**Kick-off memo: stone carving cell**

Stone workshops want to rough out and finish marble figures without a carver at the block all day. We will build them a seven-axis cell: a six-axis arm with a BT40 spindle, and a rotary table, on one platform. Plan on 60 cells a year.

**The work**
- Marble blocks 470 mm square, up to 900 mm high and 550 kg.
- The table brings every side to the tool without re-clamping. Its top is at most 1 m above the floor, for loading.

**The arm**
- Payload 210 kg at the wrist flange, with the spindle head counted in it.
- Reach at least 2,400 mm, from the first axis to the wrist centre.
- The three main axes and the table turn at 100°/s or more.
- The tool flange follows ISO 9409-1, 125 mm bolt circle, so that customers can fit other heads.
- It returns to a taught point within 0.1 mm.

**Cutting**
- At least 12 kW at the spindle, with automatic tool release.
- The arm and table hold 1 kN in any direction at the tip of the longest cutter, which stands 185 mm out of its holder.

**Site**
- The fixed frame stands on 3.5 x 1.5 m of concrete floor, which may be drilled. Supply leads may run beyond that.
- At most 3,000 kg without the stone.
- 400 V three-phase, 35 kW at most; air at 6 bar; cooling and cutting water are on site.
- Two shifts a day in water, slurry and abrasive dust.

The control cabinet stands apart and is another team's job. Processes and suppliers are open.

# The design

### What the load does to each joint

The payload sits 130 mm beyond the flange. With the arm level, that is 2.715 m from the shoulder and 1.565 m from the elbow.

- **Shoulder, A2:** the payload gives 210 x 9.81 x 2.715 = 5,600 N m. With the arm's own weight I estimate 11,600 N m.
- **Elbow, A3:** 210 x 9.81 x 1.565 = 3,220 N m, plus 80 x 9.81 x 1.2 = 940 N m for the wrist. That is about 4,200 N m, as the forearm nearly balances itself.
- **Flange, A6:** the spindle lies across the flange, with the cutter's tip 335 + 120 + 185 = 640 mm from the flange's axis. There 1 kN gives 640 N m.

### Placing shoulder, table and floor

The links are 1,150 and 1,220 mm, with the shoulder 330 mm ahead of A1. A pedestal 810 mm high, on a platform 150 mm high, puts the shoulder at 1,605 mm. Without it, the shoulder would lie below the table top, which is at 840 mm.

The table's axis is 1,845 mm from A1. To cut straight down on a 900 mm block, the wrist centre must stand at 840 + 900 + 640 = 2,380 mm. That is about 1.4 m from the shoulder, and the two links span 2.37 m. The table turns the far sides round, so the arm need not reach behind the stone.

With the arm stretched sideways at full payload, I estimate 900 kg m tipping the cell over one row of pads and 1,200 kg m holding it. An emergency stop would use up that margin, so six M16 anchors tie the platform to the floor. The pull on them in such a stop is still to be worked out.

### Carrying the shoulder

A 27 N m motor through 235:1 gives about 27 x 235 x 0.85 = 5,400 N m. Alone, it can't hold 11,600. A dead weight on a 0.5 m tail would need 7,400 / (9.81 x 0.5) = 1,500 kg, half the mass limit.

I use a hydropneumatic cylinder with two nitrogen accumulators. Bore 60 and rod 36 leave 1,810 mm² of piston. Near 216 bar that pulls 39 kN, on a lever of 189 mm with the arm down: 7,400 N m. The motor keeps 4,200. At 275 bar, the hot limit, the rod carries 50 kN.

### Motors, ratios and speed

A 5,000 rpm motor and 100°/s allow at most 300:1. At 235:1, A2 runs at 115°/s with the motor at 4,500 rpm. A2, A3 and the table share this motor and ratio; A2 and the table also share the reducer. The reducers are cycloidal units with their own main bearings, so only A5, whose fork is held on both sides, has a further bearing.

| Axis | Ratio | Speed | Rated torque |
|---|---|---|---|
| A1 | 212:1 | 120°/s | 4,850 N m |
| A2 | 235:1 | 115°/s | 5,400 N m |
| A3 | 235:1 | 112°/s | 4,900 N m |
| A4 | 162:1 | 179°/s | 1,400 N m |
| A5 | 169:1 | 172°/s | 1,400 N m |
| A6 | 101:1 | 220°/s | 890 N m |
| Table | 235:1 | 118°/s | 5,400 N m |

A1's motor stands beside the axis and drives a hollow reducer through gears, which frees a 100 mm bore for cables and hoses. A1 turns 370° in all, more than a fixed stop allows, so the column pushes a sliding block 76 mm either way on to rubber.

### Keeping weight out of the wrist

Three wrist motors of 8.9 kg at the wrist would add 26.7 x 9.81 x 1.22 = 320 N m to A3, which has 700 to spare. Behind the elbow they help to balance it instead. The price is three concentric shafts through the forearm, with bevel gears in the wrist. The A5 shaft turns at 3,470 rpm; I estimate its whirling speed at 5,900, to be tested.

The forearm is cast in A356 aluminium with 16 mm walls. Its bare shell weighs about 34 kg, and in iron it would weigh 89. The extra 55 kg, 1.5 m from the shoulder, would take 810 of the 1,200 N m that A2 has in hand over the table. Base, column, link arm and wrist housings are ductile iron.

### A table that lives in slurry

The reducer's case turns and carries a cast-iron plate 1,020 mm across, with sixteen T-slots; the motor hangs below in a welded housing. A closed ring under the plate overlaps a fixed skirt, and eight 20 mm holes drain the deck. Eight screw clamps press beech battens against the stone.

### Processes for sixty a year

Hollow bodies with many seats are sand cast: one set of patterns serves every year's batch. Castings carry 3 mm of stock where they are machined. Platform, pedestal and table housing are cut from plate and tube and welded, which needs no patterns; the arm's and reducer's faces are milled after welding, because welding pulls them. Shafts are turned and ground, gears hobbed and hardened. The spindle's end caps and the hose slide are nylon powder prints, as their shapes would otherwise need moulds.

I buy the motors, reducers, 15 kW spindle, bearings, accumulators and lapped bevel gears.

### Leading hoses to a turning head

Cables enter behind the foot, hang in a loop in the pedestal and rise through A1, where about a metre of cable takes the twist. Two conduits then follow the arm's right side. The one for the spindle turns round six rollers on a sprung slide above the forearm. The slide travels 220 mm and so pays out 440. Each of its two springs presses it back with 44 N at home and 166 N drawn out.

### Building it and getting back in

1. Weld the platform, pedestal and table housing. Fit the table's reducer, plate and motor, then bolt pedestal and table to the platform and anchor it.
2. Bolt column, A1 reducer, base and cable tube together from below, and set them on the pedestal.
3. Add the link arm with both its reducers, then the counterbalance and forearm.
4. Build the wrist on the bench and slide it into the forearm from the front. Its gears and motors go on from behind.
5. Fit the spindle, lay the conduits and connect the spindle in the open. The shroud goes on last.

Doors open on the pedestal's cable loops and the table's motor. A1 and the table drain their oil through valves.

### Check against the brief

- **60 a year:** the processes suit it, at about 1.2 cells a week; the shops' capacity for that isn't shown yet.
- **Payload 210 kg, head included:** met over the table, where A2 needs 4,200 of 5,400 N m and A3 4,200 of 4,900. With the link arm upright and the forearm level behind, the cylinder pulls the same way as the load. I estimate that A2 would then need 5,700, above its rating, which it can give only briefly, and about 6,800 with the link arm 40° further forward and the nitrogen hot, as it then pulls harder. The cell's soft limits therefore keep A3 above 0° with any head, so that the forearm never folds back past the link arm's line, and below 140° with more than the 70 kg head. That costs room behind the shoulder and close under it. A2 then needs most with the link arm at its front limit and the forearm folded back under it. The hot cylinder's pull, less the weights on the link arm, plus the load behind the elbow, comes to an estimated 50,000 x 0.189 - 7,400 + 2,900 = 4,950 N m at full load. The 70 kg head weighs less on the link arm and may fold back to 168°. Turned aside there, clear of the column, it takes an estimated 9,450 - 5,820 + 1,650 = 5,280, close to the 5,400. Both are to be tested. If someone hangs 210 kg on top of the 70 kg head, A3 needs an estimated 5,240, above its rating.
- **Reach 2,400 mm:** met, 2,701 mm with A2 at its front limit.
- **100°/s:** met; the slowest, A3, does 112.
- **1 kN at the cutter:** met by the wrist, A1, A3 and the table, not yet shown for A2. A6 sees 640 N m plus a little head weight, against 890; A5 about 1,000 against 1,400. A1 sees up to 3,430 against 4,850, A3 about 4,000 against 4,900, the table 330 against 5,400. A2 must be calculated for every cutting pose with the nitrogen hot, as folded back it has only 120 N m to spare. The clamps' grip on a 900 mm block is to be tested.
- **12 kW, BT40, tool release:** met, 15 kW.
- **Tool flange:** met; 125 mm circle, M10, 80 mm register.
- **Stone:** the clamps suit 470 mm blocks. The table bearing's rating for 550 kg is to be confirmed and tested.
- **Every side, one clamping:** met by the table's endless turn, except the lowest 100 mm, where clamps and battens stand. Whether that strip may stay uncut is an open question to the buyer.
- **Table height 1 m:** met, 840 mm.
- **0.1 mm repeatability:** to be tested. A6 is the weak axis: play in its two spur pairs alone is (0.24/37.5 + 0.24/56.25) / 101 x 640 = 0.07 mm at the cutter. Its two bevel pairs and the reducer add to that, and the whole must be summed before release.
- **Floor 3.5 x 1.5 m:** met, 3.0 x 1.29 m over the pads.
- **3,000 kg:** met, 2,600 kg specified, from my sum of the pieces. Cables, hoses and oil come on top, so the first cell gets weighed.
- **400 V, 35 kW:** met by a cap in the controller; the draw is to be tested. Spindle and motors add up to 42.7 kW if all run at their rating together. The controller therefore holds the seven axis motors to 12 kW in all at their shafts, which slows quick moves of several axes. With efficiencies that I estimate at 0.82 for the spindle and 0.85 for the motors, the cell draws 15 / 0.82 + 12 / 0.85 = 32.4 kW. The other 2.6 are for brakes, electronics and motors that hold still.
- **Air at 6 bar:** met; it works the tool-release booster.
- **Slurry, two shifts:** to be tested, once the life of seals and bearings has been calculated.

The spindle hose is the weak spot. With this head I limit A4 and A6 to ±180°, as the hose winds round the wrist, and A5 to ±90°, as near its ends the head can meet the forearm and crush the hose. Even within those limits I expect bends near 45 mm radius, so the hose is a wearing part. The lower arm conduit bends about as tightly near A2's front limit. Both are misses: moving power cables want about 7.5 times their diameter, 94 mm for the 12.5 mm motor cables in the lower conduit and about as much for the spindle's cable. Both conduits need wider bows and re-placed guides before release.

design.py (build123d, millimetres) builds the pieces and their assembly, and ends with product, the parts list, where each made piece names the folder of its shop programs. Its other words: bodies: what moves as one, the first standing still; joins: how the copies of a body hold; joints: a tree, each at 0 in the pose drawn; stops: copies that meet at the end of a range; loops: pins that close a linkage; couples: gears, screws, belts and cables; followers: pushed along until they touch; springs: their two ends; order: each copy with the way it comes from, and how far; show: about six seconds of the product at work; stands: false if it is held, hung or bolted down; mounted: what a wall, door or bench holds; yearly: how many are made in a year; spec: the ratings, loads, sizes and flows of such a product; drives: what moves each axis; tools: tool points with their payload; harnesses: wires and cables with their ends, holds and runs, cut to length; tolerances: datums, sizes and fits that matter, by piece. Part 1 of 6:

FILE: design.py
"""Seven-axis stone carving cell: a 210 kg six-axis arm with a BT40 spindle, and a rotary table, on one platform."""

import math
from bisect import bisect
from collections import defaultdict
from dataclasses import dataclass, replace
from functools import cache
from itertools import accumulate

from build123d import *


X, Y, Z = Vector(1, 0, 0), Vector(0, 1, 0), Vector(0, 0, 1)
HERE, FLIP, CUT = Location(), Rot(180, 0, 0), Mode.SUBTRACT
PITCH = {3: 0.5, 4: 0.7, 5: 0.8, 6: 1, 8: 1.25, 10: 1.5, 12: 1.75, 16: 2, 18: 1.5, 20: 2.5, 24: 3, 27: 2, 64: 2}
CLEARANCE = {3: 3.4, 4: 4.5, 5: 5.5, 6: 6.6, 8: 9, 10: 11, 12: 13.5, 16: 17.5, 20: 22, 24: 26}
COUNTERBORE = {5: 10, 6: 11, 8: 15, 10: 18, 12: 20, 16: 26}
WASHERS = {6: (6.4, 12, 1.6), 12: (13, 19.5, 2), 16: (17, 35, 5)}  # ISO 7089, a DIN 25201 wedge-lock pair, and DIN 6340 hardened
CLINCH_NUT = (8.8, 2.2, 11, 4.1)  # M6, self-clinching: hole, shank, body and its height
LEAD_IN = 0.5  # chamfer on every seat, spigot and shaft end
SLIP = 0.04  # a sliding or running fit, taken off the shaft
SPIGOT_PLAY = 0.18  # a reducer in its milled seat, likewise; a seat that centres a motor or a bevel gear is H7, and takes SLIP
TIGHT, CUP_FIT, HUB_FIT = 0.01, 0.03, 0.02  # interference on ground or bored seats: a ball bearing's ring, a needle cup or roller bearing, a gear's hub
END_FLOAT = 2  # between the end of a drive shaft and what lies beyond it
STOCK = 3  # machining stock on castings
PILOT = 4
DOWEL, HEAVY_DOWEL, SPRING_PIN = (10, 20), (16, 40), (3, 1)  # the spring pin, as large as the heavy dowel: wall and slit
DOWEL_DEEP, HEAVY_DOWEL_DEEP = 12, 22
GAUGE_HOLE = (6, 10)  # reamed; at an axis' zero, gauge pins in the holes of its two links stand in one plane
TOOLING_HOLE = 8.5  # drains and oil holes, by which castings are also screwed to their fixtures
BEND_RADIUS = 1.25  # inside, in sheet thicknesses


def seat(origin, normal, x=None):
    """A frame on a face: z along its normal."""
    return Location(Plane(origin, x or (Y if abs(normal.X) > 0.9 else X), normal))


def polar(radius, angle):
    return radius * math.cos(math.radians(angle)), radius * math.sin(math.radians(angle))


def circle_of(count, diameter, start=0.0):
    return tuple(polar(diameter / 2, start + 360 * k / count) for k in range(count))


def mirrored(*spots):
    """Each spot, in all four quarters."""
    return tuple(dict.fromkeys((i * x + 0, j * y + 0) for x, y in spots for i in (1, -1) for j in (1, -1)))


@dataclass(frozen=True)
class Bolts:
    """Like screws on one joint face; z of 'at' points to the heads, which bear 'grip' above it, in counterbores 'sunk' deep; 'fine' is a pitch that isn't the usual one."""
    at: Location
    spots: tuple
    d: int
    length: float
    grip: float = 0
    head: str = "Cap screw"
    sunk: float = 0
    washer: bool = False
    fine: float = 0

    def on(self, frame):
        return replace(self, at=frame * self.at)

    def within(self, frame):
        return self.on(frame.inverse())

    def places(self, height=0.0):
        return [self.at * Pos(x, y, height) for x, y in self.spots]

    @property
    def counterbore(self):
        return WASHERS[self.d][1] + 0.5 if self.washer else COUNTERBORE[self.d]

    @property
    def pitch(self):
        return self.fine or PITCH[self.d]

    @property
    def tap_depth(self):
        return self.length - self.grip + 2 * self.pitch

    @property
    def drill_depth(self):
        return self.tap_depth + 2 * self.pitch


@dataclass(frozen=True)
class Recess:
    """A machined ring or disc: its floor lies on 'at'. A fit has a lead-in at its mouth."""
    at: Location
    d: float
    bore: float = 0
    high: float = STOCK
    fit: bool = False


@dataclass(frozen=True)
class Turned:
    """A piece off the lathe: steps (diameter, from, to) outside and inside, with grooves and threads likewise.
    A taper (z, rise) leads a seal over the edge there, at 20 degrees."""
    outside: tuple
    inside: tuple = ()
    grooves: tuple = ()
    inner_grooves: tuple = ()
    threads: tuple = ()
    inner_threads: tuple = ()
    tapers: tuple = ()
    inner_tapers: tuple = ()


@dataclass(frozen=True)
class Motor:
    """A servomotor: flange face on z = 0, shaft toward +z, sockets on its -x side."""
    square: float
    flange: float
    corner: float
    spigot: float
    circle: float
    screw: tuple
    shaft: tuple
    key: tuple
    rotor: float
    lengths: tuple
    cap: float
    sockets: tuple

    @property
    def bolts(self):
        return Bolts(HERE, circle_of(4, self.circle, 45), *self.screw, self.flange)


@dataclass(frozen=True)
class Reducer:
    """A cycloidal reducer with its own main bearings and seals: carrier face on z = 0, case below."""
    d: float
    gap: float
    width: float
    spigot: tuple
    carrier: tuple
    pilot: tuple
    bore: float
    ring: tuple
    hub: tuple
    cover: float = 0
    dowels: tuple = ()
    spigot_play: float = SPIGOT_PLAY
    pilot_play: float = SLIP

    @property
    def case_bolts(self):
        count, circle, start, *screw = self.ring
        return Bolts(Pos(0, 0, -self.width), circle_of(count, circle, start), *screw)

    @property
    def carrier_bolts(self):
        count, circle, start, *screw = self.hub
        return Bolts(HERE, circle_of(count, circle, start), *screw)


# ---------------------------------------------------------------- axes
DECK_TOP, PEDESTAL_HIGH, TABLE_X, TABLE_HIGH = 150, 810, 1845, 690
SHOULDER_X, SHOULDER_Z, LINK_LONG, ARM_OFFSET, ARM_LONG, FLANGE_OUT = 330, 645, 1150, 115, 1220, 215
POSE = {"A1": 25, "A2": -81, "A3": 107, "A4": -53, "A5": 26, "A6": -18}
RANGE = {"A1": (-185, 185), "A2": (-140, -5), "A3": (-120, 168), "A4": (-350, 350), "A5": (-125, 125), "A6": (-350, 350)}
SPEED = {"A1": 120, "A2": 115, "A3": 112, "A4": 179, "A5": 172, "A6": 220, "A7": 118}
RATIO = {"A1": 77, "A2": 235, "A3": 235, "A4": 81, "A5": 121, "A6": 101, "A7": 235}  # of the reducers alone

PEDESTAL = Pos(0, 0, DECK_TOP)
FOOT = PEDESTAL * Pos(0, 0, PEDESTAL_HIGH)
COLUMN = FOOT * Rot(0, 0, POSE["A1"])
LINK = COLUMN * Pos(SHOULDER_X, 0, SHOULDER_Z) * Rot(0, POSE["A2"] + 90, 0)
ARM = LINK * Pos(0, 0, LINK_LONG) * Rot(0, POSE["A3"] - 90, 0)
WRIST = ARM * Pos(ARM_LONG, 0, ARM_OFFSET) * Rot(POSE["A4"], 0, 0)
SWING = WRIST * Rot(0, POSE["A5"], 0)
FLANGE = SWING * Rot(POSE["A6"], 0, 0) * seat((FLANGE_OUT, 0, 0), X)
TABLE = Pos(TABLE_X, 0, DECK_TOP)
PLATE = TABLE * Pos(0, 0, TABLE_HIGH)

# ---------------------------------------------------------------- bought drives
MAIN_MOTOR = Motor(192, 16, 58, 180, 215, (12, 35), (38, 80), (10, 22), 110, (140, 200, 220), 130,
                   ((seat((-114, 30, -120), Y), 28), (seat((-114, 30, -175), Y), 28)))
WRIST_MOTOR = Motor(110, 10, 30, 95, 130, (8, 25), (24, 50), (8, 15), 60, (150, 200, 225), 90,
                    ((seat((-73, 20, -170), Z), 28), (seat((-73, -20, -170), Z), 28)))
A1_UNIT = Reducer(474, 22, 45, (400, 75), (360, 135), (240, 5), 140, (18, 436, 10, 16, 50, 23), (12, 310, 15, 16, 60, 32), pilot_play=SPIGOT_PLAY)
A2_UNIT = Reducer(420, 3, 55, (350, 113), (320, 107), (180, 8), 60, (18, 385, 4, 16, 60, 34), (12, 290, 15, 16, 55, 30), 5)
A3_UNIT = Reducer(284, 3, 55, (236, 110), (206, 110), (90, 8), 56, (16, 260, 11.25, 12, 60, 38), (12, 138, 0, 16, 55, 25), dowels=circle_of(4, 176, 15))
A4_UNIT = Reducer(204, 3, 68, (172, 80), (160, 80), (90, -5), 66, (12, 188, 15, 8, 70, 54), (12, 146, 15, 8, 30, 16))
A5_UNIT = Reducer(224, 3, 52, (184, 66), (160, 66), (60, -5), 22, (16, 206, 11.25, 8, 50, 38), (12, 102, 15, 10, 20, 7.5), spigot_play=SLIP)
A6_UNIT = Reducer(190, 3, 40, (156, 56), (140, 56), (60, -5), 22, (16, 174, 11.25, 8, 40, 28), A5_UNIT.hub, spigot_play=SLIP)
MOTOR_BORE = MAIN_MOTOR.spigot  # H7

# ---------------------------------------------------------------- platform
DECK = (3000, 1200, 20)
DECK_X = 865  # the deck's middle, ahead of A1
DECK_OPENINGS = ((0, 560), (TABLE_X, 400))  # drains under pedestal and table
BEAM, BEAM_INSET = (50, 100, 4), 5
CROSS_BEAMS = (-215, 215, 920, 1595, 2095)
FLOOR_PAD, FLOOR_PADS = (170, 130, 30), mirrored((0, 580), (1130, 580))
ANCHOR = Bolts(HERE, ((0, 42),), 16, 0, FLOOR_PAD[2])  # the pads are anchored to the floor before the arm is run
EYE_BOLTS = Bolts(PEDESTAL, tuple((x, y) for x in (-175, 1630) for y in (-510, 510)), 16, 27, head="Lifting eye")  # they lift the bare platform

# ---------------------------------------------------------------- pedestal: across flats, corner cut, thickness, opening
PEDESTAL_FOOT, PEDESTAL_TOP, PEDESTAL_WALL = (940, 170, 20, 660), (770, 130, 32, 600), 8
PEDESTAL_SHELL = (760, 127, PEDESTAL_WALL, PEDESTAL_HIGH - PEDESTAL_FOOT[2] - PEDESTAL_TOP[2])
RIB, RIB_OFFSET, RIB_EYE = (85, 18, 510, 15), 195, (36, 55, 36)
PEDESTAL_BOLTS = Bolts(HERE, mirrored((425, 110), (110, 425), (352, 352)), 20, 40, PEDESTAL_FOOT[2], "Hex bolt")
SEAM = 0.1  # root gap of welded butt seams
# A door between the ribs of the far side opens on the cable loops and on their clamp, which sits on a pad inside the rear wall
HATCH, HATCH_WINDOW, HATCH_SEAT = (340, 500, 3), (280, 440), seat((0, -PEDESTAL_SHELL[0] / 2, PEDESTAL_SHELL[3] / 2), -Y)
HATCH_BOLTS = Bolts(HERE, mirrored((155, 235), (155, 80), (0, 235)), 6, 10, HATCH[2], "Button screw")
HOLDER_PAD = (40, 110, 20)

# ---------------------------------------------------------------- rotary table
TABLE_FOOT, TABLE_SHELL, TABLE_SEAM = (720, 128, 15, 440), (530, 65, 6, 476), 155
TABLE_DECK, TABLE_SEAT, SKIRT = (724, 340, 12), (380, 32), (3, 137)
TABLE_DRAIN, TABLE_DRAINS = 20, circle_of(8, 660, 22.5)  # through the deck, between shell and skirt
TABLE_DECK_Z = TABLE_FOOT[2] + TABLE_SHELL[3]
TABLE_SEAT_Z = TABLE_DECK_Z + TABLE_DECK[2]
A7_SEAT = Pos(0, 0, TABLE_SEAT_Z + TABLE_SEAT[1])
A7_MOTOR_FACE = Recess(Pos(0, 0, A2_UNIT.carrier_bolts.grip), 320, MOTOR_BORE - 12, TABLE_SEAT[1] - A2_UNIT.carrier_bolts.grip)
# The oil of A7 runs from over the motor's flange along a plugged cross hole to a drain valve behind the front door
DRAIN_VALVE = (12, 34)  # its hose nipple: diameter and height
A7_OIL_WAY, A7_DRAIN = Bolts(seat((0, TABLE_SEAT[0] / 2, 20), Y), ((0, 0),), 10, 10, -1, "Oil plug"), Bolts(A7_MOTOR_FACE.at, ((0, 122),), 12, 10, head="Drain valve")
DOOR, DOOR_WINDOW, DOOR_Z = (260, 370, 3), (200, 310), 275
DOOR_SEAT = seat((0, -TABLE_SHELL[0] / 2, DOOR_Z), -Y)
DOOR_BOLTS = Bolts(HERE, mirrored((117, 172), (117, 0)), 6, 10, DOOR[2], "Button screw")
TABLE_SOCKETS = ((35, 20), (-35, 20))
PLATE_D, PLATE_THICK, PLATE_SKIN, PLATE_HUB = 1020, 55, 20, (430, 100)
PLATE_DISH, PLATE_RIM, PLATE_RIB = (200, 6), 20, 56  # underside
PLATE_GUARD = ((354, -10), (356, -57), (370, -57), (371, -85), (381, -85), (384, -10))  # a closed ring over the skirt, with a drip lip round it
SLOT_COUNT, SLOT_FROM, SLOT = 16, 260, (22, 37, 16, 38)  # DIN 650 T-slot 22: throat, width, height, depth
PLATE_PLUGS = Bolts(Pos(0, 0, -PLATE_DISH[1]), circle_of(4, 160, 45), 10, 10, head="Oil plug")
A7_IN_PLATE = Pos(0, 0, -PLATE_HUB[1] - A2_UNIT.width) * FLIP
PLATE_TOP_CUTS = (Recess(HERE, PLATE_D + 14, PLATE_DISH[0] - 10),)
PLATE_HUB_CUTS = (Recess(A7_IN_PLATE * Pos(0, 0, -55), 440, 330), Recess(A7_IN_PLATE * Pos(0, 0, -115), 350, 310, 60, True))
CLAMP, CLAMP_X, CLAMP_RADIUS, GUSSET = (100, 16, 80), 295, 385, (80, 10)
CLAMP_BOLT = polar(CLAMP_RADIUS, 360 / SLOT_COUNT)
JACK_Z, BATTEN = 55, (35, 380, 90)
T_NUT = (21.6, 35, 14, 28, 40)  # DIN 508, M20 x 22
# The work: the block's half width and height; the statue stands off its middle, and the plinth's steps are half width and height
STONE, STATUE = (235, 320), Pos(-48, 20)
PLINTH = ((183, 320), (183, 334), (174, 343), (146, 490), (139, 494), (139, 506), (146, 512), (146, 526), (132, 540))
PLINTH_FACE, PLINTH_PANEL = Pos(0, -160, 416.5) * Rot(79, 0, 0), (146, 127, 50, 8)  # half width below and above, half height, depth
LOTUS, PETAL, SCROLLS = (11, 8, 27), (15, 8), ((68, -12, 26, 200), (112, 12, 19, 20), (62, 30, 12, 110), (120, -30, 12, 290))  # heart, petals, their circle; place, radius, opening
HORSE_NECK = [(530, -135, 85, -78, 78, 2.4), (600, -135, 76, -66, 66, 2.2), (680, -135, 84, -62, 62, 2.2), (770, -140, 70, -58, 58, 2.2), (850, -115, 40, -46, 46, 2.2)]
HORSE_HEAD = [(-115, 715, 868, -52, 52, 2.3), (-10, 688, 890, -64, 64, 2.5), (50, 686, 892, -64, 64, 2.6), (95, 696, 862, -57, 57, 2.6), (130, 706, 820, -47, 47, 2.6),
              (180, 692, 786, -41, 41, 2.7), (258, 676, 764, -43, 43, 2.7)]
HORSE_JAW = [(10, 678, 740, -50, 50, 2.4), (95, 668, 724, -39, 39, 2.4), (145, 656, 700, -33, 33, 2.4), (202, 642, 678, -29, 29, 2.4)]
HORSE_MANE = ((-134, 524), (-100, 524), (-20, 876), (-60, 882), (-128, 836), (-148, 760), (-144, 670), (-160, 606))
CHEEK, EYE, NOSTRIL = ((8, 38, 750), 74, 33), ((62, 60, 820), 21, 14), ((216, 35, 734), 16, 7)  # place; radius and swell, socket and ball, rim and its roll
# Rolls carved on each side, from, to and radius: ear, brow, cheek bone, lip, forelock, the locks of the mane and the sinews of the neck
EAR = ((-4, 46, 846), (-118, 60, 838), 24)
HORSE_ROLLS = (((10, 52, 830), (74, 47, 858), 14), ((52, 49, 860), (112, 39, 812), 14), ((30, 56, 780), (170, 29, 748), 15), ((126, 36, 726), (232, 30, 688), 11),
               ((-60, 15, 872), (104, 13, 858), 31), ((-126, 18, 832), (-56, 52, 690), 23), ((-134, 16, 776), (-30, 52, 596), 24), ((-142, 10, 686), (-4, 62, 526), 26),
               ((-152, 12, 618), (-70, 56, 520), 23), ((-18, 46, 710), (52, 44, 526), 18), ((42, 24, 710), (72, 18, 520), 18))

# ---------------------------------------------------------------- base
BASE_SQUARE, BASE_D, BASE_FLANGE, BASE_TOP, BASE_WEB = 754, 880, 28, 210, 175
BASE_OUTSIDE = ((335, 31), (275, 70), (230, 140), (212, 213))
BASE_INSIDE = ((322, -3), (258, 62), (212, 133), (190, BASE_WEB))
TOWER, TOWER_WIDE, TOWER_HIGH, TOWER_FLOOR, TOWER_WALL = (-385, -256), 300, 300, 36, 22
TOWER_SILL = (-290, 4)  # the duct's floor ends in a rounded edge, over which the cables go down
FOOT_BOLTS = Bolts(HERE, mirrored((319, 249), (249, 319)), 24, 60, BASE_FLANGE, "Hex bolt")
FOOT_DOWELS, DOWEL_SLOT = ((0, 355), (0, -355)), 18  # the base takes the first in a slot of that length, which points at the second
A1_SEAT = Pos(0, 0, BASE_TOP) * FLIP
A1_SUMP = (102, 60)  # radius and angle of the first plugged hole under the reducer
BASE_PLUGS = Bolts(Rot(0, 0, A1_SUMP[1]) * Pos(0, 0, BASE_WEB) * FLIP, circle_of(4, 2 * A1_SUMP[0]), 10, 10, head="Oil plug")
A1_DRAIN = Bolts(Rot(0, 0, A1_SUMP[1]) * seat((219, 0, 191), X), ((0, 0),), 12, 10, head="Drain valve")  # outside, on a cross hole into the first of these
EARTH_BOLT = Bolts(seat((-330, TOWER_WIDE / 2, 200), Y), ((0, 0),), 8, 16, 2)  # over the earth lead's lug
BASE_UNDER_CUTS = (Recess(FLIP, BASE_D + 10, 620), *(Recess(Pos(0, 0, BASE_WEB + STOCK) * FLIP, *ring) for ring in ((340, 280), (166, 90))),
                   Recess(Pos(0, 0, 200) * FLIP, 110 + SPIGOT_PLAY, 70, 22, True))
BASE_TOP_CUTS = (Recess(Pos(0, 0, BASE_TOP), 440, 220), Recess(Pos(0, 0, BASE_TOP - 6), 240, 200, 6, True))
POCKET, POCKET_WALL, POCKET_THICK, POCKET_X, POCKET_Y, POCKET_Z = (232, 122), 26, 20, 172, 306, 165
POCKET_WEB = (-75, 60)  # where it meets the frame, from the foot's middle
POCKET_FOOT, POCKET_FOOT_Y = (104, 48, 20), 351
POCKET_BOLTS = Bolts(HERE, ((-35, 0), (35, 0)), 16, 45, POCKET_FOOT[2], "Hex bolt")
POCKET_SEATS = [Pos(x, y, BASE_FLANGE) * Rot(0, 0, 0 if y > 0 else 180) for x, y in mirrored((POCKET_X, POCKET_FOOT_Y))]
FITTED_POCKETS = [at for at in POCKET_SEATS if at.position.Y < 0]  # the base is tapped for a pair on each side, and carries one on its right
CABLE_TUBE = Turned(((160, -8, 0), (110 - SLIP, 0, 240)), ((100, -8, 240),), tapers=((240, 1.5),), inner_tapers=((-8, 3), (240, 1.5)))
SEAL_TRACK = (195, 225)  # hardened
TUBE_SEAT = Pos(0, 0, BASE_WEB + STOCK)
TUBE_BOLTS = Bolts(FLIP, circle_of(4, 140), 8, 16, 8)  # their holes end well under the floor of the oil sump
# The drag stop of A1 lies across the tower's top: the column's lug pushes it along onto a buffer, 2 degrees past each end of the range
DRAG_GUIDE, DRAG_STOP, DRAG_NOSE, DRAG_TRAVEL, DRAG_PLAY = (54, TOWER_WIDE, 38), (36, 48, 20), (20, 56), 76, 0.4
DRAG_SEAT, A1_BUFFER = Pos(TOWER[1] - DRAG_GUIDE[0] / 2, 0, TOWER_HIGH - DRAG_GUIDE[2]), (20, 9)
DRAG_REACH = DRAG_TRAVEL + DRAG_STOP[1] / 2
DRAG_BOLTS = Bolts(HERE, mirrored((13, 138)), 10, 45, 27, sunk=11)
LEDGE = (TOWER[1] - DRAG_GUIDE[0] - 1, TOWER[1] + 12, -TOWER_WIDE / 2 - 12, TOWER_WIDE / 2 + 12)
BOX, BOX_SHEET, BOX_LIP, BOX_FRAME = (300, 430, 52), 3, 21, 6
GASKET, BOX_GAP = 2, WASHERS[6][2]  # washers in the gasket's holes stop its squeeze
BOX_SEAT = seat((TOWER[0], 0, TOWER_HIGH - BOX[1] / 2), -X, -Y)
BOX_WINDOW = (0, 62, 240, 210)
BOX_BOLTS = Bolts(HERE, tuple((x, y) for x in (-100, 100) for y in (-59, 183)), 6, 16, BOX_GAP + BOX_SHEET)
BOX_FLOOR = BOX_SEAT * Pos(0, 0, BOX_GAP)
PANEL_SEAT = BOX_FLOOR * Pos(0, 0, BOX[2] + BOX_FRAME + BOX_GAP)
PANEL_BOLTS = Bolts(HERE, mirrored((140, 150), (140, 50), (70, 205)), 6, 12, BOX_GAP + BOX_SHEET, "Button screw")
POWER_SOCKETS = {"Motor socket": ((-55, 0), (36, 112), (16, 65)), "Power socket": ((55, 0), (36, 82), (16, 51.5)),
                 "Spare bay cover": ((90, -135), (36, 62), (16, 41.5))}  # sizes 24B, 16B and 10B: middle, cut-out, screws
POWER_BOLTS = Bolts(Pos(0, 0, BOX_SHEET), tuple((x + u, y + v) for (x, y), _, screw in POWER_SOCKETS.values() for u, v in mirrored(screw)), 4, 12, 5)
PANEL_EARTH = Bolts(HERE, ((-100, -160),), 6, 12, BOX_SHEET, "Button screw")
DATA_SOCKETS = ((-55, 100), (55, 100))
AIR_FITTINGS = {"air": (-75, 145), "purge": (-25, 145)}
# Water comes in through the box's bottom, below all that is live, and a leak runs out by the drains
BOX_BOTTOM, WATER_FITTINGS, BOX_DRAINS = seat((0, -BOX[1] / 2, 28), -Y), {"flow": 75, "return": 35, "water": -5}, (8, ((-125, 0), (125, 0)))

# ---------------------------------------------------------------- rotating column: rows are x, y0, y1, z0, z1, fullness, widest line
COLUMN_ROWS = [(-535, -172, 64, 470, 620, 6, 545), (-440, -172, 64, 455, 620, 6, 540), (-330, -156, 64, 412, 620, 6, 520), (-230, -142, 64, 362, 624, 6, 500),
               (-60, -134, 64, 345, 655, 6, 500), (60, -98, 64, 345, 722, 6, 530), (150, -62, 64, 350, 795, 6, 570), (240, -42, 62, 372, 838, 6, 605),
               (330, -38, 58, 410, 848, 6, 630), (420, -34, 54, 470, 820, 6, 645)]
COLUMN_WALL, COLUMN_UNDER, COLUMN_FLOOR = 16, BASE_TOP + A1_UNIT.width, 405
COLUMN_SKIRT = ((240, COLUMN_UNDER - STOCK), (238, 335), (205, 380), (130, COLUMN_FLOOR))
GEAR_ROOM = ((197, 240), (197, 287), (206, 296), (206, 332), (186, 356), (142, 383), (62, 383), (62, 396), (53, 396), (53, 424))
TUBE_COLLAR = ((80, 400), (78, 416))  # keeps water on the column's floor from the A1 seal
A1_LUG = (290, 34, 70, 303, 325)  # reach, width at tip and root, from, to
COLUMN_NOTCH = (222, 32, 298)  # between the bolt bosses: radius, width, top
COLUMN_RIB = (110, 14, 30)  # two in a V on the right wall, below the counterbalance: long, wide, high
COLUMN_RIB_SEATS = [seat((-376, -178, 529), -Y) * Rot(0, 8, angle) * Pos(48, 0, sink) for angle, sink in ((-30, 0), (2, -3))]
A1_MODULE, A1_TEETH, A1_GEAR_Z = 3, (88, 32), (349, 377)
A1_MOTOR_SEAT = seat((0, A1_MODULE * sum(A1_TEETH) / 2, BASE_TOP + A1_UNIT.carrier[1] + END_FLOAT + MAIN_MOTOR.shaft[1]), -Z, -Y)
A1_BOSS = ((50, 318), (72, 322), (104, 358), (104, 395))
FIXTURE_PAD = (90, 360, 420)  # wide, from, to: it lies on the angle plate, and later takes the booster's plate
A1_WELL = ((50, 338), (58, 340), (86, 368), (86, 440))
A2_DRUM, A2_FACE, A2_WALL = (430, 360, 72), -45, 30
COLUMN_TOP = SHOULDER_Z + A2_DRUM[0] / 2 - 5  # the drum's crown is flat where the riser stood
A2_SEAT = seat((SHOULDER_X, A2_FACE, SHOULDER_Z), Y)
A2_MOTOR_SEAT = seat((SHOULDER_X, A2_FACE + A2_WALL, SHOULDER_Z), -Y)
BALANCE_Y, BALANCE_PIVOT, BALANCE_EYE, PIVOT_WIDE = -215, (-460, 572), (-200, 20), 38
PIVOT_SEAT = seat((BALANCE_PIVOT[0], BALANCE_Y + PIVOT_WIDE / 2, BALANCE_PIVOT[1]), -Y)
PIVOT_BOSS, PIVOT_ROOT, PIVOT_DEEP, EYE_PAD = 84, (64, 124), 72, 48  # outside; inside, and its length; the pin's seat; the land under an inner ring
PIN_D, PIN_SHOULDER = 40, 50  # the shoulder bears on the inner ring only
RDC_BOX, RDC_WALL, RDC_FLANGE, RDC_OPENING, RDC_FLOOR = (140, 124, 85), 5, (172, 140, 8), (124, 104), 3
RDC_SEAT = Pos(-365, -38, 632)
RDC_SPOT = 2  # the screws' seats are spot-faced
RDC_BOLTS = Bolts(HERE, mirrored((78, 50)), 6, 25, RDC_FLOOR + BOX_GAP + RDC_FLANGE[2] - RDC_SPOT)
BOARD, BOARD_HOLES, BOARD_POST = (120, 100, 1.6), mirrored((55, 45)) + ((0, 0),), (3, 5.5, 50, 6)  # post: thread, flats, length, stud
BOARD_SEAT = Pos(0, 0, RDC_FLOOR + BOARD_POST[2] + BOARD[2]) * FLIP
BOARD_BOLTS = Bolts(Pos(0, 0, RDC_FLOOR + BOARD_POST[2]), BOARD_HOLES, 3, 6, BOARD[2])
BOARD_SOCKETS = {1: (0, -34), 2: (34, -34), 3: (-34, -34), 4: (-34, 34), 5: (0, 34), 6: (34, 34), 7: (-48, 0)}  # each over its cable gland
SIGNAL_D, SIGNAL_GLAND = 5.7, 12
HAND_HOLE, SIDE_WINDOW, CONDUIT_EXIT = (-165, -34, 210, 118), (-265, 520, 110, 90), (-370, -40, 170, 160)  # middle and size
# The tool release booster stands beside the A1 motor, on a bent plate whose foot is screwed to the pad under that motor
BRACKET_PAD = Pos(0, A1_MOTOR_SEAT.position.Y + A1_BOSS[-1][0] + STOCK, sum(FIXTURE_PAD[1:]) / 2)
BOOSTER_SHEET, BOOSTER_FOOT, BOOSTER_WEB = 8, (-45, 58, -25, 75), (130, 326, 150)  # foot: from and to, along and up; web: width, top, and where its taper ends
BOOSTER_SEAT = seat((BOOSTER_FOOT[1] - BOOSTER_SHEET, 72, 298), -X, -Y)
BOOSTER_PLATE_BOLTS = Bolts(seat((-4, 0, 0), Y), ((-22, 0), (22, 0)), 10, 20, BOOSTER_SHEET)
BOOSTER_BOLTS = Bolts(FLIP, ((-25, 0), (25, 0)), 8, 20, BOOSTER_SHEET)
BOOSTER, BOOSTER_RAM, BOOSTER_VALVE = (112, 56, 104, 240, 20), (50, 65), (30, 40, 60, 150)  # square, foot, barrel and its length, lid; diameter and length; thick, wide, from, to
VALVE_SOCKET = (seat((-(BOOSTER[0] + BOOSTER_VALVE[0]) / 2, 80, (BOOSTER[0] + BOOSTER_VALVE[1]) / 2 + 10), Z), 12, 10)  # the M12 socket of its coil: mouth, diameter, height
OIL_CUP, OIL_CUP_OUT = ((9, -2), (28, 8), (30, 80), (33, 80), (33, 94)), 92
COLUMN_PLUGS = Bolts(Pos(0, 0, 400), ((90, -148), (-148, 90), (148, 90)), 10, 10, head="Oil plug")
A2_BUFFER_SEAT, BUFFER = seat((216, -100, 422), -Y), (46, 62, 32)
A2_ROOM, RIM_ROOM = A2_DRUM[0] + 14, 5  # the circle that reducer and link arm turn in; it also takes this much off the edge of the stop's boss
SKIRT_DISH, SKIRT_DISH_SEAT = ((32, 0), (52, 14)), Pos(-12, -203, 371) * Rot(25, 0, 0)  # the counterbalance's manifold dips into it when A2 is on its rear stop
COLUMN_UNDER_CUTS = (Recess(A1_SEAT * Pos(0, 0, -45), 490, 384), Recess(A1_SEAT * Pos(0, 0, -82), 400, 360, 37, True), Recess(Pos(0, 0, 395) * FLIP, 130, 90, 12, True),
                     Recess(Pos(0, 0, 421) * FLIP, 112, 72, 26))
COLUMN_TOP_CUTS = (Recess(A1_MOTOR_SEAT * FLIP * Pos(0, 0, -6), MOTOR_BORE, 140, 6, True),)
COLUMN_RIGHT_CUTS = (Recess(A2_SEAT * FLIP, 336, 160), Recess(PIVOT_SEAT, PIVOT_BOSS + 4), Recess(PIVOT_SEAT * Pos(0, 0, -1), PIVOT_BOSS + 4, EYE_PAD, 1))
COLUMN_LEFT_CUTS = (Recess(A2_SEAT * Pos(0, 0, A2_WALL), 330, 160), Recess(A2_SEAT * Pos(0, 0, -4), MOTOR_BORE, 140, A2_WALL + 4, True))

# ---------------------------------------------------------------- link arm: rows are z, x0, x1, y0, y1, bevel
LINK_ROWS = [(-200, -215, 200, -300, -150, 30), (-100, -235, 224, -320, -150, 36), (-20, -250, 228, -334, -150, 44), (40, -236, 220, -344, -150, 48),
             (105, -176, 198, -354, -156, 46), (200, -136, 166, -366, -186, 38), (400, -130, 138, -376, -215, 34), (600, -120, 124, -378, -222, 32),
             (800, -110, 112, -373, -218, 30), (930, -110, 113, -362, -204, 28), (1050, -124, 125, -336, -194, 24), (1165, -136, 136, -308, -192, 24)]
LINK_PARTING, LINK_WALL = -245, 14
LINK_ARCH = ((-270, 10), (-240, -34), (-190, -52), (-97, -27), (20, -38), (122, -80), (166, -186))
LINK_DISC, LINK_FACE, LINK_BACK = 436, A2_FACE - A2_UNIT.width, -190
A2_LUGS = tuple(polar(236, angle) for angle in (-16.5, 177.5))  # they meet the stop buffer just past each end of the range
ROD_SLOT = (-300, -135, -240, -192, -100, 95)
A3_FACE = -125
ELBOW_HUB, ELBOW_OUT, ELBOW_SLOPE, ELBOW_FLOOR = 294, -308, 13.5, -260
ELBOW_RECESS = (100, 70, 105)  # radius on the axis, radius of the cable mouth, and its drop
LINK_RIBS, LINK_BOSSES = ((195, -365), (880, -368)), tuple((x, z) for x in (-70, 70) for z in (436, 585))
A2_IN_LINK, A3_IN_LINK = seat((0, A2_FACE, 0), Y), seat((0, A3_FACE, LINK_LONG), Y)
EYE_SEAT, EYE_HOLE = seat((BALANCE_EYE[0], BALANCE_Y + PIVOT_WIDE / 2, BALANCE_EYE[1]), -Y), 56
EYE_CHEEK, EYE_DEEP = (84, 44, 90), 24  # the rod's pin lies in a boss on each side of the eye: the outer one's diameter, from and to, and the depth in the inner one
EYE_BORE = Recess(EYE_SEAT * Pos(0, 0, EYE_CHEEK[1] - 1), PIN_SHOULDER, 0, EYE_CHEEK[2] - EYE_CHEEK[1] + 1)
LINK_THREADS = Bolts(seat((0, -385, 0), -Y), LINK_BOSSES, 10, 20)
A3_LUGS, A3_WEB = tuple(polar(185, -90 + a) for a in (-18, 18)), 20  # the web ties the two lugs into one block
LINK_PLUGS = (Bolts(seat((0, LINK_BACK, 0), -Y), ((-70, -110), (30, -135)), 10, 10, head="Oil plug"),
              Bolts(seat((0, ELBOW_FLOOR, LINK_LONG), -Y), ((-55, 45), (55, 45)), 10, 10, head="Oil plug"))
LINK_CUTS = (Recess(A2_IN_LINK * Pos(0, 0, -55), 444, 330), Recess(A2_IN_LINK * Pos(0, 0, -115), 350, 310, 60, True),
             Recess(A3_IN_LINK * Pos(0, 0, -55), 296, 220), Recess(A3_IN_LINK * Pos(0, 0, -112), 236, 196, 57, True))

# ---------------------------------------------------------------- counterbalance: z along the rod, from the rear pivot
BALANCE_FROM = (COLUMN * Pos(BALANCE_PIVOT[0], BALANCE_Y, BALANCE_PIVOT[1])).position
BALANCE_TO = (LINK * Pos(BALANCE_EYE[0], BALANCE_Y, BALANCE_EYE[1])).position
CYLINDER = Location(Plane(BALANCE_FROM, -Plane(COLUMN).y_dir, BALANCE_TO - BALANCE_FROM))
BALANCE_LONG = (BALANCE_TO - BALANCE_FROM).length
ROD = CYLINDER * Pos(0, 0, BALANCE_LONG)
PIVOT_BEARING, EYE_NECK = (PIN_D, 68, PIVOT_WIDE), 84
REAR_EYE, ROD_EYE = (124, 62, -18, 38), (92, 48, -18, 20)  # diameter, width of the neck, faces
EYE_COVER = (100, 3)
# Both pins bear on plain, ground shanks. A screw through each, on a wedge-lock washer, only clamps the bearing's inner ring; the cover traps the rear one
PIVOT_PIN = Turned(((PIN_D - SLIP, END_FLOAT - PIVOT_DEEP, PIVOT_WIDE), (PIN_SHOULDER, PIVOT_WIDE, 40), (66, 40, 58)), ((COUNTERBORE[12], 33, 58),))
ROD_PIN = Turned(((PIN_D - SLIP, END_FLOAT - EYE_DEEP, PIVOT_WIDE), (PIN_SHOULDER - SLIP, PIVOT_WIDE, EYE_CHEEK[2])), tapers=((END_FLOAT - EYE_DEEP, 1),))
PIVOT_SCREW, ROD_PIN_SCREW = (Bolts(Pos(0, 0, -deep), ((0, 0),), 12, 140, deep + top, washer=True) for deep, top in ((PIVOT_DEEP, PIVOT_PIN.inside[0][1]), (EYE_DEEP, EYE_CHEEK[2])))
EYE_COVER_BOLTS = Bolts(Pos(0, 0, PIVOT_PIN.outside[-1][2]), circle_of(4, 44, 45), 6, 12, EYE_COVER[1])
PULLER_THREADS = Bolts(Pos(0, 0, ROD_PIN.outside[-1][2]), circle_of(2, 34), 6, 12)
# The strut's threads are tightened between flats and set in high-strength thread-locker; the three M27 take 350 Nm (65 kN), and a set screw each
BARREL = Turned(((76, 98, 444),), ((64, 98, 119), (60, 119, 420), (64, 420, 444)), inner_threads=((64, 98, 115), (64, 424, 444)), inner_tapers=((420, 1),))
BARREL_FLATS, PLUG_FLATS, ROD_FLATS = (70, 118, 134), (70, 83, 99), (32, -97, -81)  # across, from, to
VENT = Bolts(seat((BARREL.outside[0][0] / 2, 0, 124), X), ((0, 0),), 5, 6)  # lets the room behind the piston breathe
END_PLUG = Turned(((27, 53, 79), (24, 79, EYE_NECK), (76, EYE_NECK, 98), (61, 98, 102), (64, 102, 114), (56, 114, 117)), threads=((27, 53, 79), (64, 102, 114)))
# Piston and rod run on guide bands, clear of the metal. The gland's inner grooves take band, seal and wiper; the piston's, band and seal
GLAND = Turned(((60 - SLIP, 411, 427), (64, 427, 442), (61, 442, 447), (66 - SLIP, 447, 484), (84, 484, 496)), ((42, 411, 468), (36.3, 468, 496)),
               grooves=((55.2, 413.5, 417.5), (61.4, 450, 454), (58, 459, 469), (61.4, 475, 479)),
               inner_grooves=((39, 470, 475.6), (44, 478.5, 485.5), (44, 489, 493)), threads=((64, 427, 442),))
PISTON = Turned(((59.7, -472, -437),), ((27, -472, -442), (28.8, -442, -437)), grooves=((57, -467, -457.3), (50, -450, -442)), inner_threads=((27, -472, -442),))
PISTON_HOLES = ([Pos(x, y, PISTON.outside[0][1]) * FLIP for x, y in circle_of(2, 44)], 5, 6)  # for a pin spanner
PISTON_ROD = Turned(((27, -472, -442), (24, -442, -437), (36 - SLIP, -437, -EYE_NECK), (24, -EYE_NECK, -79), (27, -79, -53)), threads=((27, -472, -442), (27, -79, -53)),
                    tapers=((-437, 1),))
U_CUPS, LIP = {"Piston seal": (50, 60, 7.3), "Rod seal": (36, 44, 6.3), "Rod wiper": (36, 44, 4)}, 0.3  # bore, outside, height; preload of each lip
BANDS = {"Piston band": (57, 60 - SLIP, 9.5), "Rod band": (36, 39, 5.4)}
MANIFOLD, MANIFOLD_Z, ACCUMULATOR_OUT, OIL_WAY = (270, 50, 96, 40), 444, 110, 10.5
VALVE_BOSS = (72, 28)  # reach and width
ACCUMULATOR = (124, 150, 59)  # diameter, length of the shell, neck
CHARGE = (160, 275)  # bar with the rod home, and at full stroke when hot
STOP_PIN = Turned(((24, -80, -60), (20, -60, -54), (40 - SLIP, -54, 0), (BUFFER[0], 0, BUFFER[2]), (54, BUFFER[2], 40)), threads=((24, -80, -60),))  # of A2 and A3
STOP_FLATS, STOP_SEAT, STOP_BOSS, STOP_THREAD = (46, 34), (40, 55), (68, 88), Bolts(HERE, ((0, 0),), 24, 80)

# ---------------------------------------------------------------- forearm: rows are x, z0, z1, y0, y1, fullness, widest line
ARM_REAR, ARM_FRONT, ARM_WALL = -145, 850, 16
ARM_ROWS = [(ARM_REAR - STOCK, 8, 248, -121, 121, 5, 0), (-60, -40, 238, -121, 121, 4.5, 0), (60, -72, 222, -121, 121, 4, 0), (200, -46, 216, -120, 120, 3.4, 0),
            (400, -6, 232, -116, 116, 2.6, 0), (540, -6, 240, -118, 118, 2.2, 0), (700, 0, 236, -116, 116, 2.1, 0), (790, 6, 227, -111, 111, 2, 0), (ARM_FRONT + STOCK, 9, 221, -107, 107, 2, 0)]
A3_DRUM, A3_MOTOR_Y, A3_NOTCH = 284, 62, 216
A3_SEAT, A3_MOTOR_SEAT = seat((0, A3_FACE, 0), Y), seat((0, A3_MOTOR_Y, 0), -Y, Z)
SHAFT_LINE = seat((0, 0, ARM_OFFSET), X)
A4_SEAT = SHAFT_LINE * Pos(0, 0, ARM_FRONT + A4_UNIT.width)
BRIDGE = (-73, -47, 12)  # wall that carries the rear bearings and closes the spur gears' oil room: from, to, underside
OIL_WALL, OIL_FLOOR = (88, 99), 24  # its radii round A3, and the room's floor
WHEEL_ROOM, WHEEL_WALL = 114, (6, -110, -66)  # the cored room round the wheels; its wall swells into the A3 motor's notch: thick, from, to
MOTOR_PLATE = (240, 244, 45, 16, 13)  # wide, high, corner, thick, rise of its middle
WRIST_MODULE, WRIST_FACE = 2.5, 16
WRIST_TEETH = {"A4": (20, 40), "A5": (25, 35), "A6": (30, 30)}  # pinion and wheel: each pinion passes the wheels behind its own
WRIST_DRIVES = {"A4": (90, -97), "A5": (210, -121), "A6": (330, -143)}  # each motor's angle round the shafts, and where its gears begin
MOTOR_PLATE_SEAT = SHAFT_LINE * Pos(0, 0, ARM_REAR - MOTOR_PLATE[3])
WRIST_MOTOR_SEATS = {axis: Pos(*polar(WRIST_MODULE * sum(WRIST_TEETH[axis]) / 2, angle)) * Rot(0, 0, -90 if angle == 90 else 90) for axis, (angle, _) in WRIST_DRIVES.items()}
MOTOR_PLATE_BOLTS = Bolts(Pos(0, 0, MOTOR_PLATE[3]) * FLIP, ((-85, -95), (85, -95), (-102, -30), (102, -30), (0, 88)), 10, 25, 5, sunk=11)
MOTOR_PLATE_DOWELS = [Pos(x, 60, MOTOR_PLATE[3]) for x in (-80, 80)]  # finish-reamed through the plate once it is screwed on
LEVEL_PLUG, FILL_PLUG = Bolts(FLIP, ((0, 49),), 10, 10, head="Oil plug"), Bolts(seat((-98, 0, 242.5), Z), ((0, 0),), 10, 10, -1.5, "Oil plug")
A3_BUFFER_SEAT = seat((169, A3_FACE, 75), -Y)
A3_DOWELS, A3_DOWEL_SINK = [A3_SEAT * Pos(x, y) * FLIP for x, y in A3_UNIT.dowels], 2  # spring pins, which give to both pieces' scatter; they sit deeper in the reducer
ARM_RIGHT_CUTS = (Recess(A3_SEAT * FLIP, 292, 74),)
ARM_LEFT_CUTS = (Recess(A3_MOTOR_SEAT * FLIP * Pos(0, 0, -6), MOTOR_BORE, 140, 6, True),)
ARM_PILOT = Recess(A3_SEAT * FLIP * Pos(0, 0, -10), 90, 50, 10, True)
ARM_REAR_CUTS = (Recess(SHAFT_LINE * Pos(0, 0, ARM_REAR) * FLIP, 340, 80), Recess(SHAFT_LINE * Pos(0, 0, -57) * FLIP, 80 - TIGHT, 40, 16, True),
                 Recess(SHAFT_LINE * Pos(0, 0, -50) * FLIP, 68, 28, 7, True), Recess(SHAFT_LINE * WRIST_MOTOR_SEATS["A4"] * Pos(0, 0, -59) * FLIP, 47 - CUP_FIT, 0, 14, True))
ARM_FRONT_CUTS = (Recess(SHAFT_LINE * Pos(0, 0, ARM_FRONT), 226, 140), Recess(SHAFT_LINE * Pos(0, 0, ARM_FRONT - 14), 172, 132, 14, True))
BRIDGE_PLUGS = Bolts(SHAFT_LINE * Pos(0, 0, BRIDGE[0]) * FLIP, tuple(polar(49, -angle) for angle in (45, 135, 180)), 10, 10, head="Oil plug")  # in its fixture holes
# The A4 shaft's bearing is clamped to its shoulder by two wide washers, whose screws are set in thread-locker; their pads are spot-faced level with its outer ring
WIDE_WASHER, RETAINER_SPOT = (6.4, 18, 1.6), 20
RETAINER_BOLTS = Bolts(BRIDGE_PLUGS.at, circle_of(2, 92, -22.5), 6, 12, WIDE_WASHER[2], "Button screw")

# ---------------------------------------------------------------- wrist drive line: z along the shafts, from A3
# The hubs are shrunk on, and a DIN 6885 key backs each fit; it is set shallow in the tubes' thin walls
KEY, KEY_SEAT, KEY_ROOM = (5, 5, 12), {15: 3, 32: 2.5, 50: 2.5}, 0.2
CLIP = {15: (14.3, 1, 21), 32: (30.3, 1.5, 40), 50: (47, 2, 60)}  # DIN 471: groove, thickness, outside
BEARING_6003, BEARING_6007, BEARING_6010, BEARING_6803, BEARING_6908 = (17, 35, 10), (35, 62, 14), (50, 80, 16), (17, 26, 5), (40, 62, 12)
MIDDLE = (520, 525)  # the bearing that steadies the A6 shaft, and locates it in the A5 shaft
A4_SHAFT = Turned(((50 + HUB_FIT, -103, -57), (52, -57, -45), (54, -45, 808), (50 - SLIP, 808, 834)), ((42 - CUP_FIT, -103, -87), (40, -87, 834)), grooves=((47, -99.1, -97),))
# Each pinion shaft is splined into its long shaft, and a ground pilot, pressed in, keeps the two in line. The neck between spline and pilot is the hob's run-out
SPLINE_MODULE, SPLINE_PLAY, SPLINE_ROOM, SPLINE_OVERRUN = 0.7, 0.02, 0.1, 1  # backlash; room over the tips; how much further the broach goes
A5_PILOT_FIT = 0.05  # H6/t6: this pilot also holds the A6 bevel's thrust, so the A5 shaft is shrunk on to it
SPLINES = {"A5": (40, 529, 543), "A6": (18, 482, 496)}  # teeth, from, to
SPLINE_TIP, SPLINE_BORE = ({axis: round(SPLINE_MODULE * (count + more), 1) for axis, (count, _, _) in SPLINES.items()} for more in (2, -2))
A5_SHAFT = Turned(((32 + HUB_FIT, -125, -105), (35 - SLIP, -105, -84), (36, -84, 567)),
                  ((23 - CUP_FIT, -125, -110), (22, -110, MIDDLE[0]), (26 + SLIP, *MIDDLE), (SPLINE_BORE["A5"], MIDDLE[1], 544), (32, 544, 567)), grooves=((30.3, -122.6, -121),))
A6_SHAFT = Turned(((15 + HUB_FIT, -146, -127), (17 - SLIP, -127, -107), (20, -107, MIDDLE[0])), ((16, 497, MIDDLE[0]),), grooves=((14.3, -144.1, -143),))
A6_SOCKET = (Pos(0, 0, A6_SHAFT.inside[0][1]), SPLINE_BORE["A6"], 22)  # drilled on past the spline, for the broach's chips
A5_PINION_SHAFT = Turned(((25.8, MIDDLE[1], SPLINES["A5"][1]), (SPLINE_TIP["A5"], *SPLINES["A5"][1:]), (26.2, SPLINES["A5"][2], 553), (32 + A5_PILOT_FIT, 553, 567), (36, 567, 1145),
                          (35 + TIGHT, 1145, 1169), (32 + HUB_FIT, 1169, 1192)),
                         ((22, MIDDLE[1], 1176), (23 - CUP_FIT, 1176, 1192)), grooves=((30.3, 1188.5, 1190.1),))
A6_PINION_SHAFT = Turned(((SPLINE_TIP["A6"], *SPLINES["A6"][1:]), (10.8, SPLINES["A6"][2], 506), (16 + HUB_FIT, 506, MIDDLE[0]), (17 + TIGHT, *MIDDLE), (20, MIDDLE[1], 1175),
                          (17 - SLIP, 1175, 1192), (15 + HUB_FIT, 1192, 1208)), grooves=((14.3, 1205, 1206.1),))

STEADY_RING = Turned(((40 + TIGHT, 0, 12), (43, 12, 24)), ((36 + SLIP, 0, 24),))  # the seat of the A5 pinion shaft's second bearing
SHAFT_KEYS = {"A4": ((50, -86), (50, 822)), "A5": ((32, -113), (32, 1180)), "A6": ((15, -135), (15, 1198.5))}
CROSS_SHAFT = Turned(((15 + HUB_FIT, 12, 28), (17 + TIGHT, 28, 108), (15 + HUB_FIT, 108, 137)), grooves=((14.3, 13.9, 15), (14.3, 134, 135.1)))
CROSS_KEYS = ((15, 21.5), (15, 125))
TRUNNION = Turned(((50 - SLIP, 28, 102), (76, 102, 108)), ((35 - TIGHT, 28, 38), (30, 38, 98), (35 - TIGHT, 98, 108)), tapers=((28, 1.5),))
TRUNNION_TRACK, V_RING = (68, 92), (48.5, 60, 7)  # hardened under the A5 seal; a V-ring stretched on outside it keeps the slurry off: bore, outside, fitted width
TRUNNION_BOLTS = Bolts(Pos(0, 0, 102), circle_of(4, 64, 45), 5, 16, 6)
CARTRIDGE = Turned(((90 - SLIP, -306, -302), (110, -302, -296), (90 - SLIP, -296, -250), (74, -250, -51)),
                   ((62 - TIGHT, -306, -294), (56, -294, -73), (58, -73, -65), (62 - TIGHT, -65, -51)))
SHAFT_SEALS = {"A1 shaft seal": (110, 130, 12), "A4 shaft seal": (52, 68, 7), "A5 shaft seal": (50, 72, 8), "Cartridge seal": (35, 58, 8), "Tube seal 35": (35, 42, 4), "Tube seal 17": (17, 23, 3)}
NEEDLES = {17: 23, 35: 42, 40: 47}  # drawn cups 12 wide: bore and outside
EAR_TEETH, EAR_GEAR_Z = 45, (108, 116, 134)
EAR_CENTRES = WRIST_MODULE * EAR_TEETH
A5_BEVEL, A6_BEVEL = (30, 12, 42), (18, 9, 26)  # mitre gears: teeth, face, back

# ---------------------------------------------------------------- wrist housings
ALONG_X, TO_LEFT, TO_RIGHT = seat((0, 0, 0), X), seat((0, 0, 0), Y), seat((0, 0, 0), -Y)
WRIST_BACK = ARM_FRONT + A4_UNIT.width - ARM_LONG
WRIST_NECK = ((83, WRIST_BACK - STOCK), (83, -286), (80, -283), (65, -283), (61, -262), (60, -220), (60, -30))
WRIST_ROOM = ((42, -330), (42, -20))
WRIST_FLAT = (52, -190, -170)  # above and below the neck, where the swing housing folds back: height, and its ramp
A5_BUFFER = (50, 32, 6)
A5_BUFFER_SEATS = [seat((-100, 0, s * WRIST_FLAT[0]), s * Z) for s in (1, -1)]
WRIST_DRUM = ((63, -83), (78, -68), (78, 18), (112, 44), (112, 69))
DRUM_ROOM = ((23, -110), (23, -77), (33, -77), (33, -55), (52, -55), (58, -49), (58, 28), (89, 55), (89, 94))
CHEEK_Y, CHEEK_THICK, EAR_Y, EAR_R, EAR_POCKET = 118, 24, (90, 138), 74, (122, 102)
A5_SEAT, A6_SEAT = TO_LEFT * Pos(0, 0, CHEEK_Y), ALONG_X * Pos(0, 0, 197)
WRIST_SIDE_CUTS = (Recess(A5_SEAT * Pos(0, 0, -A5_UNIT.width), 232, 170), Recess(TO_LEFT * Pos(0, 0, 51), A5_UNIT.spigot[0], 144, 15, True),
                   Recess(TO_LEFT * Pos(0, 0, -71), 80 - TIGHT, 40, 16, True), Recess(TO_LEFT * Pos(0, 0, -79), 72, 32, 8, True))
V_RING_SEAT = TO_RIGHT * Pos(0, 0, -WRIST_DRUM[0][1])
V_RING_CUTS = (Recess(V_RING_SEAT, 80, 40), Recess(V_RING_SEAT * Pos(0, 0, -5), 52, 12, 5))  # the face that its lip runs on
WRIST_PLUG = Bolts(seat((0, -20, -WRIST_DRUM[1][0]), -Z), ((0, 0),), 10, 10, -1, "Oil plug")
WRIST_BACK_CUTS = tuple(Recess(ALONG_X * Pos(0, 0, WRIST_BACK + deep) * FLIP, *sizes) for deep, *sizes in ((0, 176, 74), (6, 111, 71, 6), (54, 90, 50, 48, True)))
SWING_WEDGE = ((81, 11), (124, 72), (154, 72))
SWING_SWEEP = ((81, 16), (115, 42), (115, 130))  # the room that the wrist body's drum takes
SWING_NOSE = ((66, 121), (95, 141), (95, 160))
SWING_ROOM = ((27, 112), (32, 128), (60, 134), (75, 144), (75, 190))
SWING_PLUGS = [Bolts(at, ((0, 0),), 10, 10, -1, "Oil plug") for at in (Pos(98, -10, 35.5) * Rot(0, -55, 0), Pos(0, -120, EAR_R))]
CHEEK_BOLTS = Bolts(HERE, tuple((x, s * y) for x, y in ((134, 12), (143, 36), (132, 60)) for s in (1, -1)), 10, 30, 13, sunk=11)
CHEEK_DOWELS = ((120, -43), (120, 43))  # finish-reamed through the cheek once it is screwed on
CHEEK_POCKET, COVER_THICK = (120, A5_UNIT.carrier_bolts.grip), 6
CHEEK_COVER_BOLTS = Bolts(HERE, circle_of(6, 134, 30), 5, 16, COVER_THICK, "Button screw")
EAR_COVER_BOLTS = Bolts(HERE, tuple((EAR_CENTRES / 2 + x, y) for x, y in mirrored((22, 63), (104, 48))), 5, 16, COVER_THICK, "Button screw")
EAR_SEAT = TO_RIGHT * Pos(0, 0, EAR_Y[1])
SWING_EAR_CUTS = tuple(Recess(TO_RIGHT * Pos(x, 0, z), *sizes) for x, z, *sizes in (
    (0, EAR_POCKET[1], EAR_POCKET[0], 30, 36), (EAR_CENTRES, EAR_POCKET[1], EAR_POCKET[0], 30, 36), (0, 88, 50, 10, 14, True), (EAR_CENTRES, 26, 50, 10, 76, True)))
SWING_NOSE_CUTS = (Recess(A6_SEAT * Pos(0, 0, -A6_UNIT.width), 193, 140, 31), Recess(A6_SEAT * Pos(0, 0, -57), A6_UNIT.spigot[0], 116, 17, True))
# ISO 9409-1-125: 160 h8 outside, 80 H7 centring, M10 on a 125 circle, 10 H7 pin hole
TOOL_FLANGE = Turned(((60 - SLIP, -22, -18), (160, -18, 0)), ((80, -8, 0),))
FLANGE_PIN, *FLANGE_SPOTS = circle_of(12, 125)

# ---------------------------------------------------------------- spindle head: z toward the tool, y away from the flange
SPINDLE_OUT, SPINDLE_D, SPINDLE_Z, NOSE = 130, 150, (-150, 272), (200, 300)
HEAD = FLANGE * seat((0, 0, SPINDLE_OUT), -Y)
BRACKET, BRACKET_Z = (204, 25), (-175, 255)
BRACKET_BOLTS = Bolts(HERE, tuple(FLANGE_SPOTS), 10, 30, 14, sunk=11)
SADDLE, SADDLE_Z, SADDLE_SPLIT = (196, 40), (-115, 195), 1
SADDLE_BOLTS = Bolts(seat((0, BRACKET[1] - SPINDLE_OUT, 0), -Y), ((-70, 0), (0, 0), (70, 0)), 10, 30, 14, sunk=11)
CAP_BOLTS = Bolts(seat((0, -SADDLE_SPLIT, 0), Y), ((-87, 0), (87, 0)), 10, 50, 32, sunk=35)
SHROUD_SHEET, SHROUD_TOP, SHROUD_BEVEL = 2, 104, 32
SHROUD_BOLTS = [Bolts(seat((s * BRACKET[0] / 2, BRACKET[1] / 2 - SPINDLE_OUT, 0), s * X, Z), ((-150, 0), (40, 0), (230, 0)), 6, 12, SHROUD_SHEET, "Button screw") for s in (1, -1)]
END_LIP, END_WALL, REAR_CAP = 18, 5, (100, 42)  # rear cap: height, taper
END_SCREWS = [[seat((s * (BRACKET[0] / 2 + SHROUD_SHEET), y, z), s * X) for s in (1, -1) for y in (-70, 50)] for z in (BRACKET_Z[0] + END_LIP / 2, BRACKET_Z[1] - END_LIP / 2)]
HOSE_INLET = seat((0, -20, BRACKET_Z[0] - REAR_CAP[0]), -Z)
# The hose's gland sits in a steel plate, on two posts from the rear saddle, and clamps the cap's back to it.
# The rest of the cap slides on with the shroud, once the spindle is connected
CAP_BACK, CAP_PLAY = (116, 21), 0.2  # wide, and where it ends
ANCHOR_PLATE, ANCHOR_POST = (114, 104, 5, -32), (10, 17, 130, 18)  # wide, long, thick, middle; thread, flats, length, stud
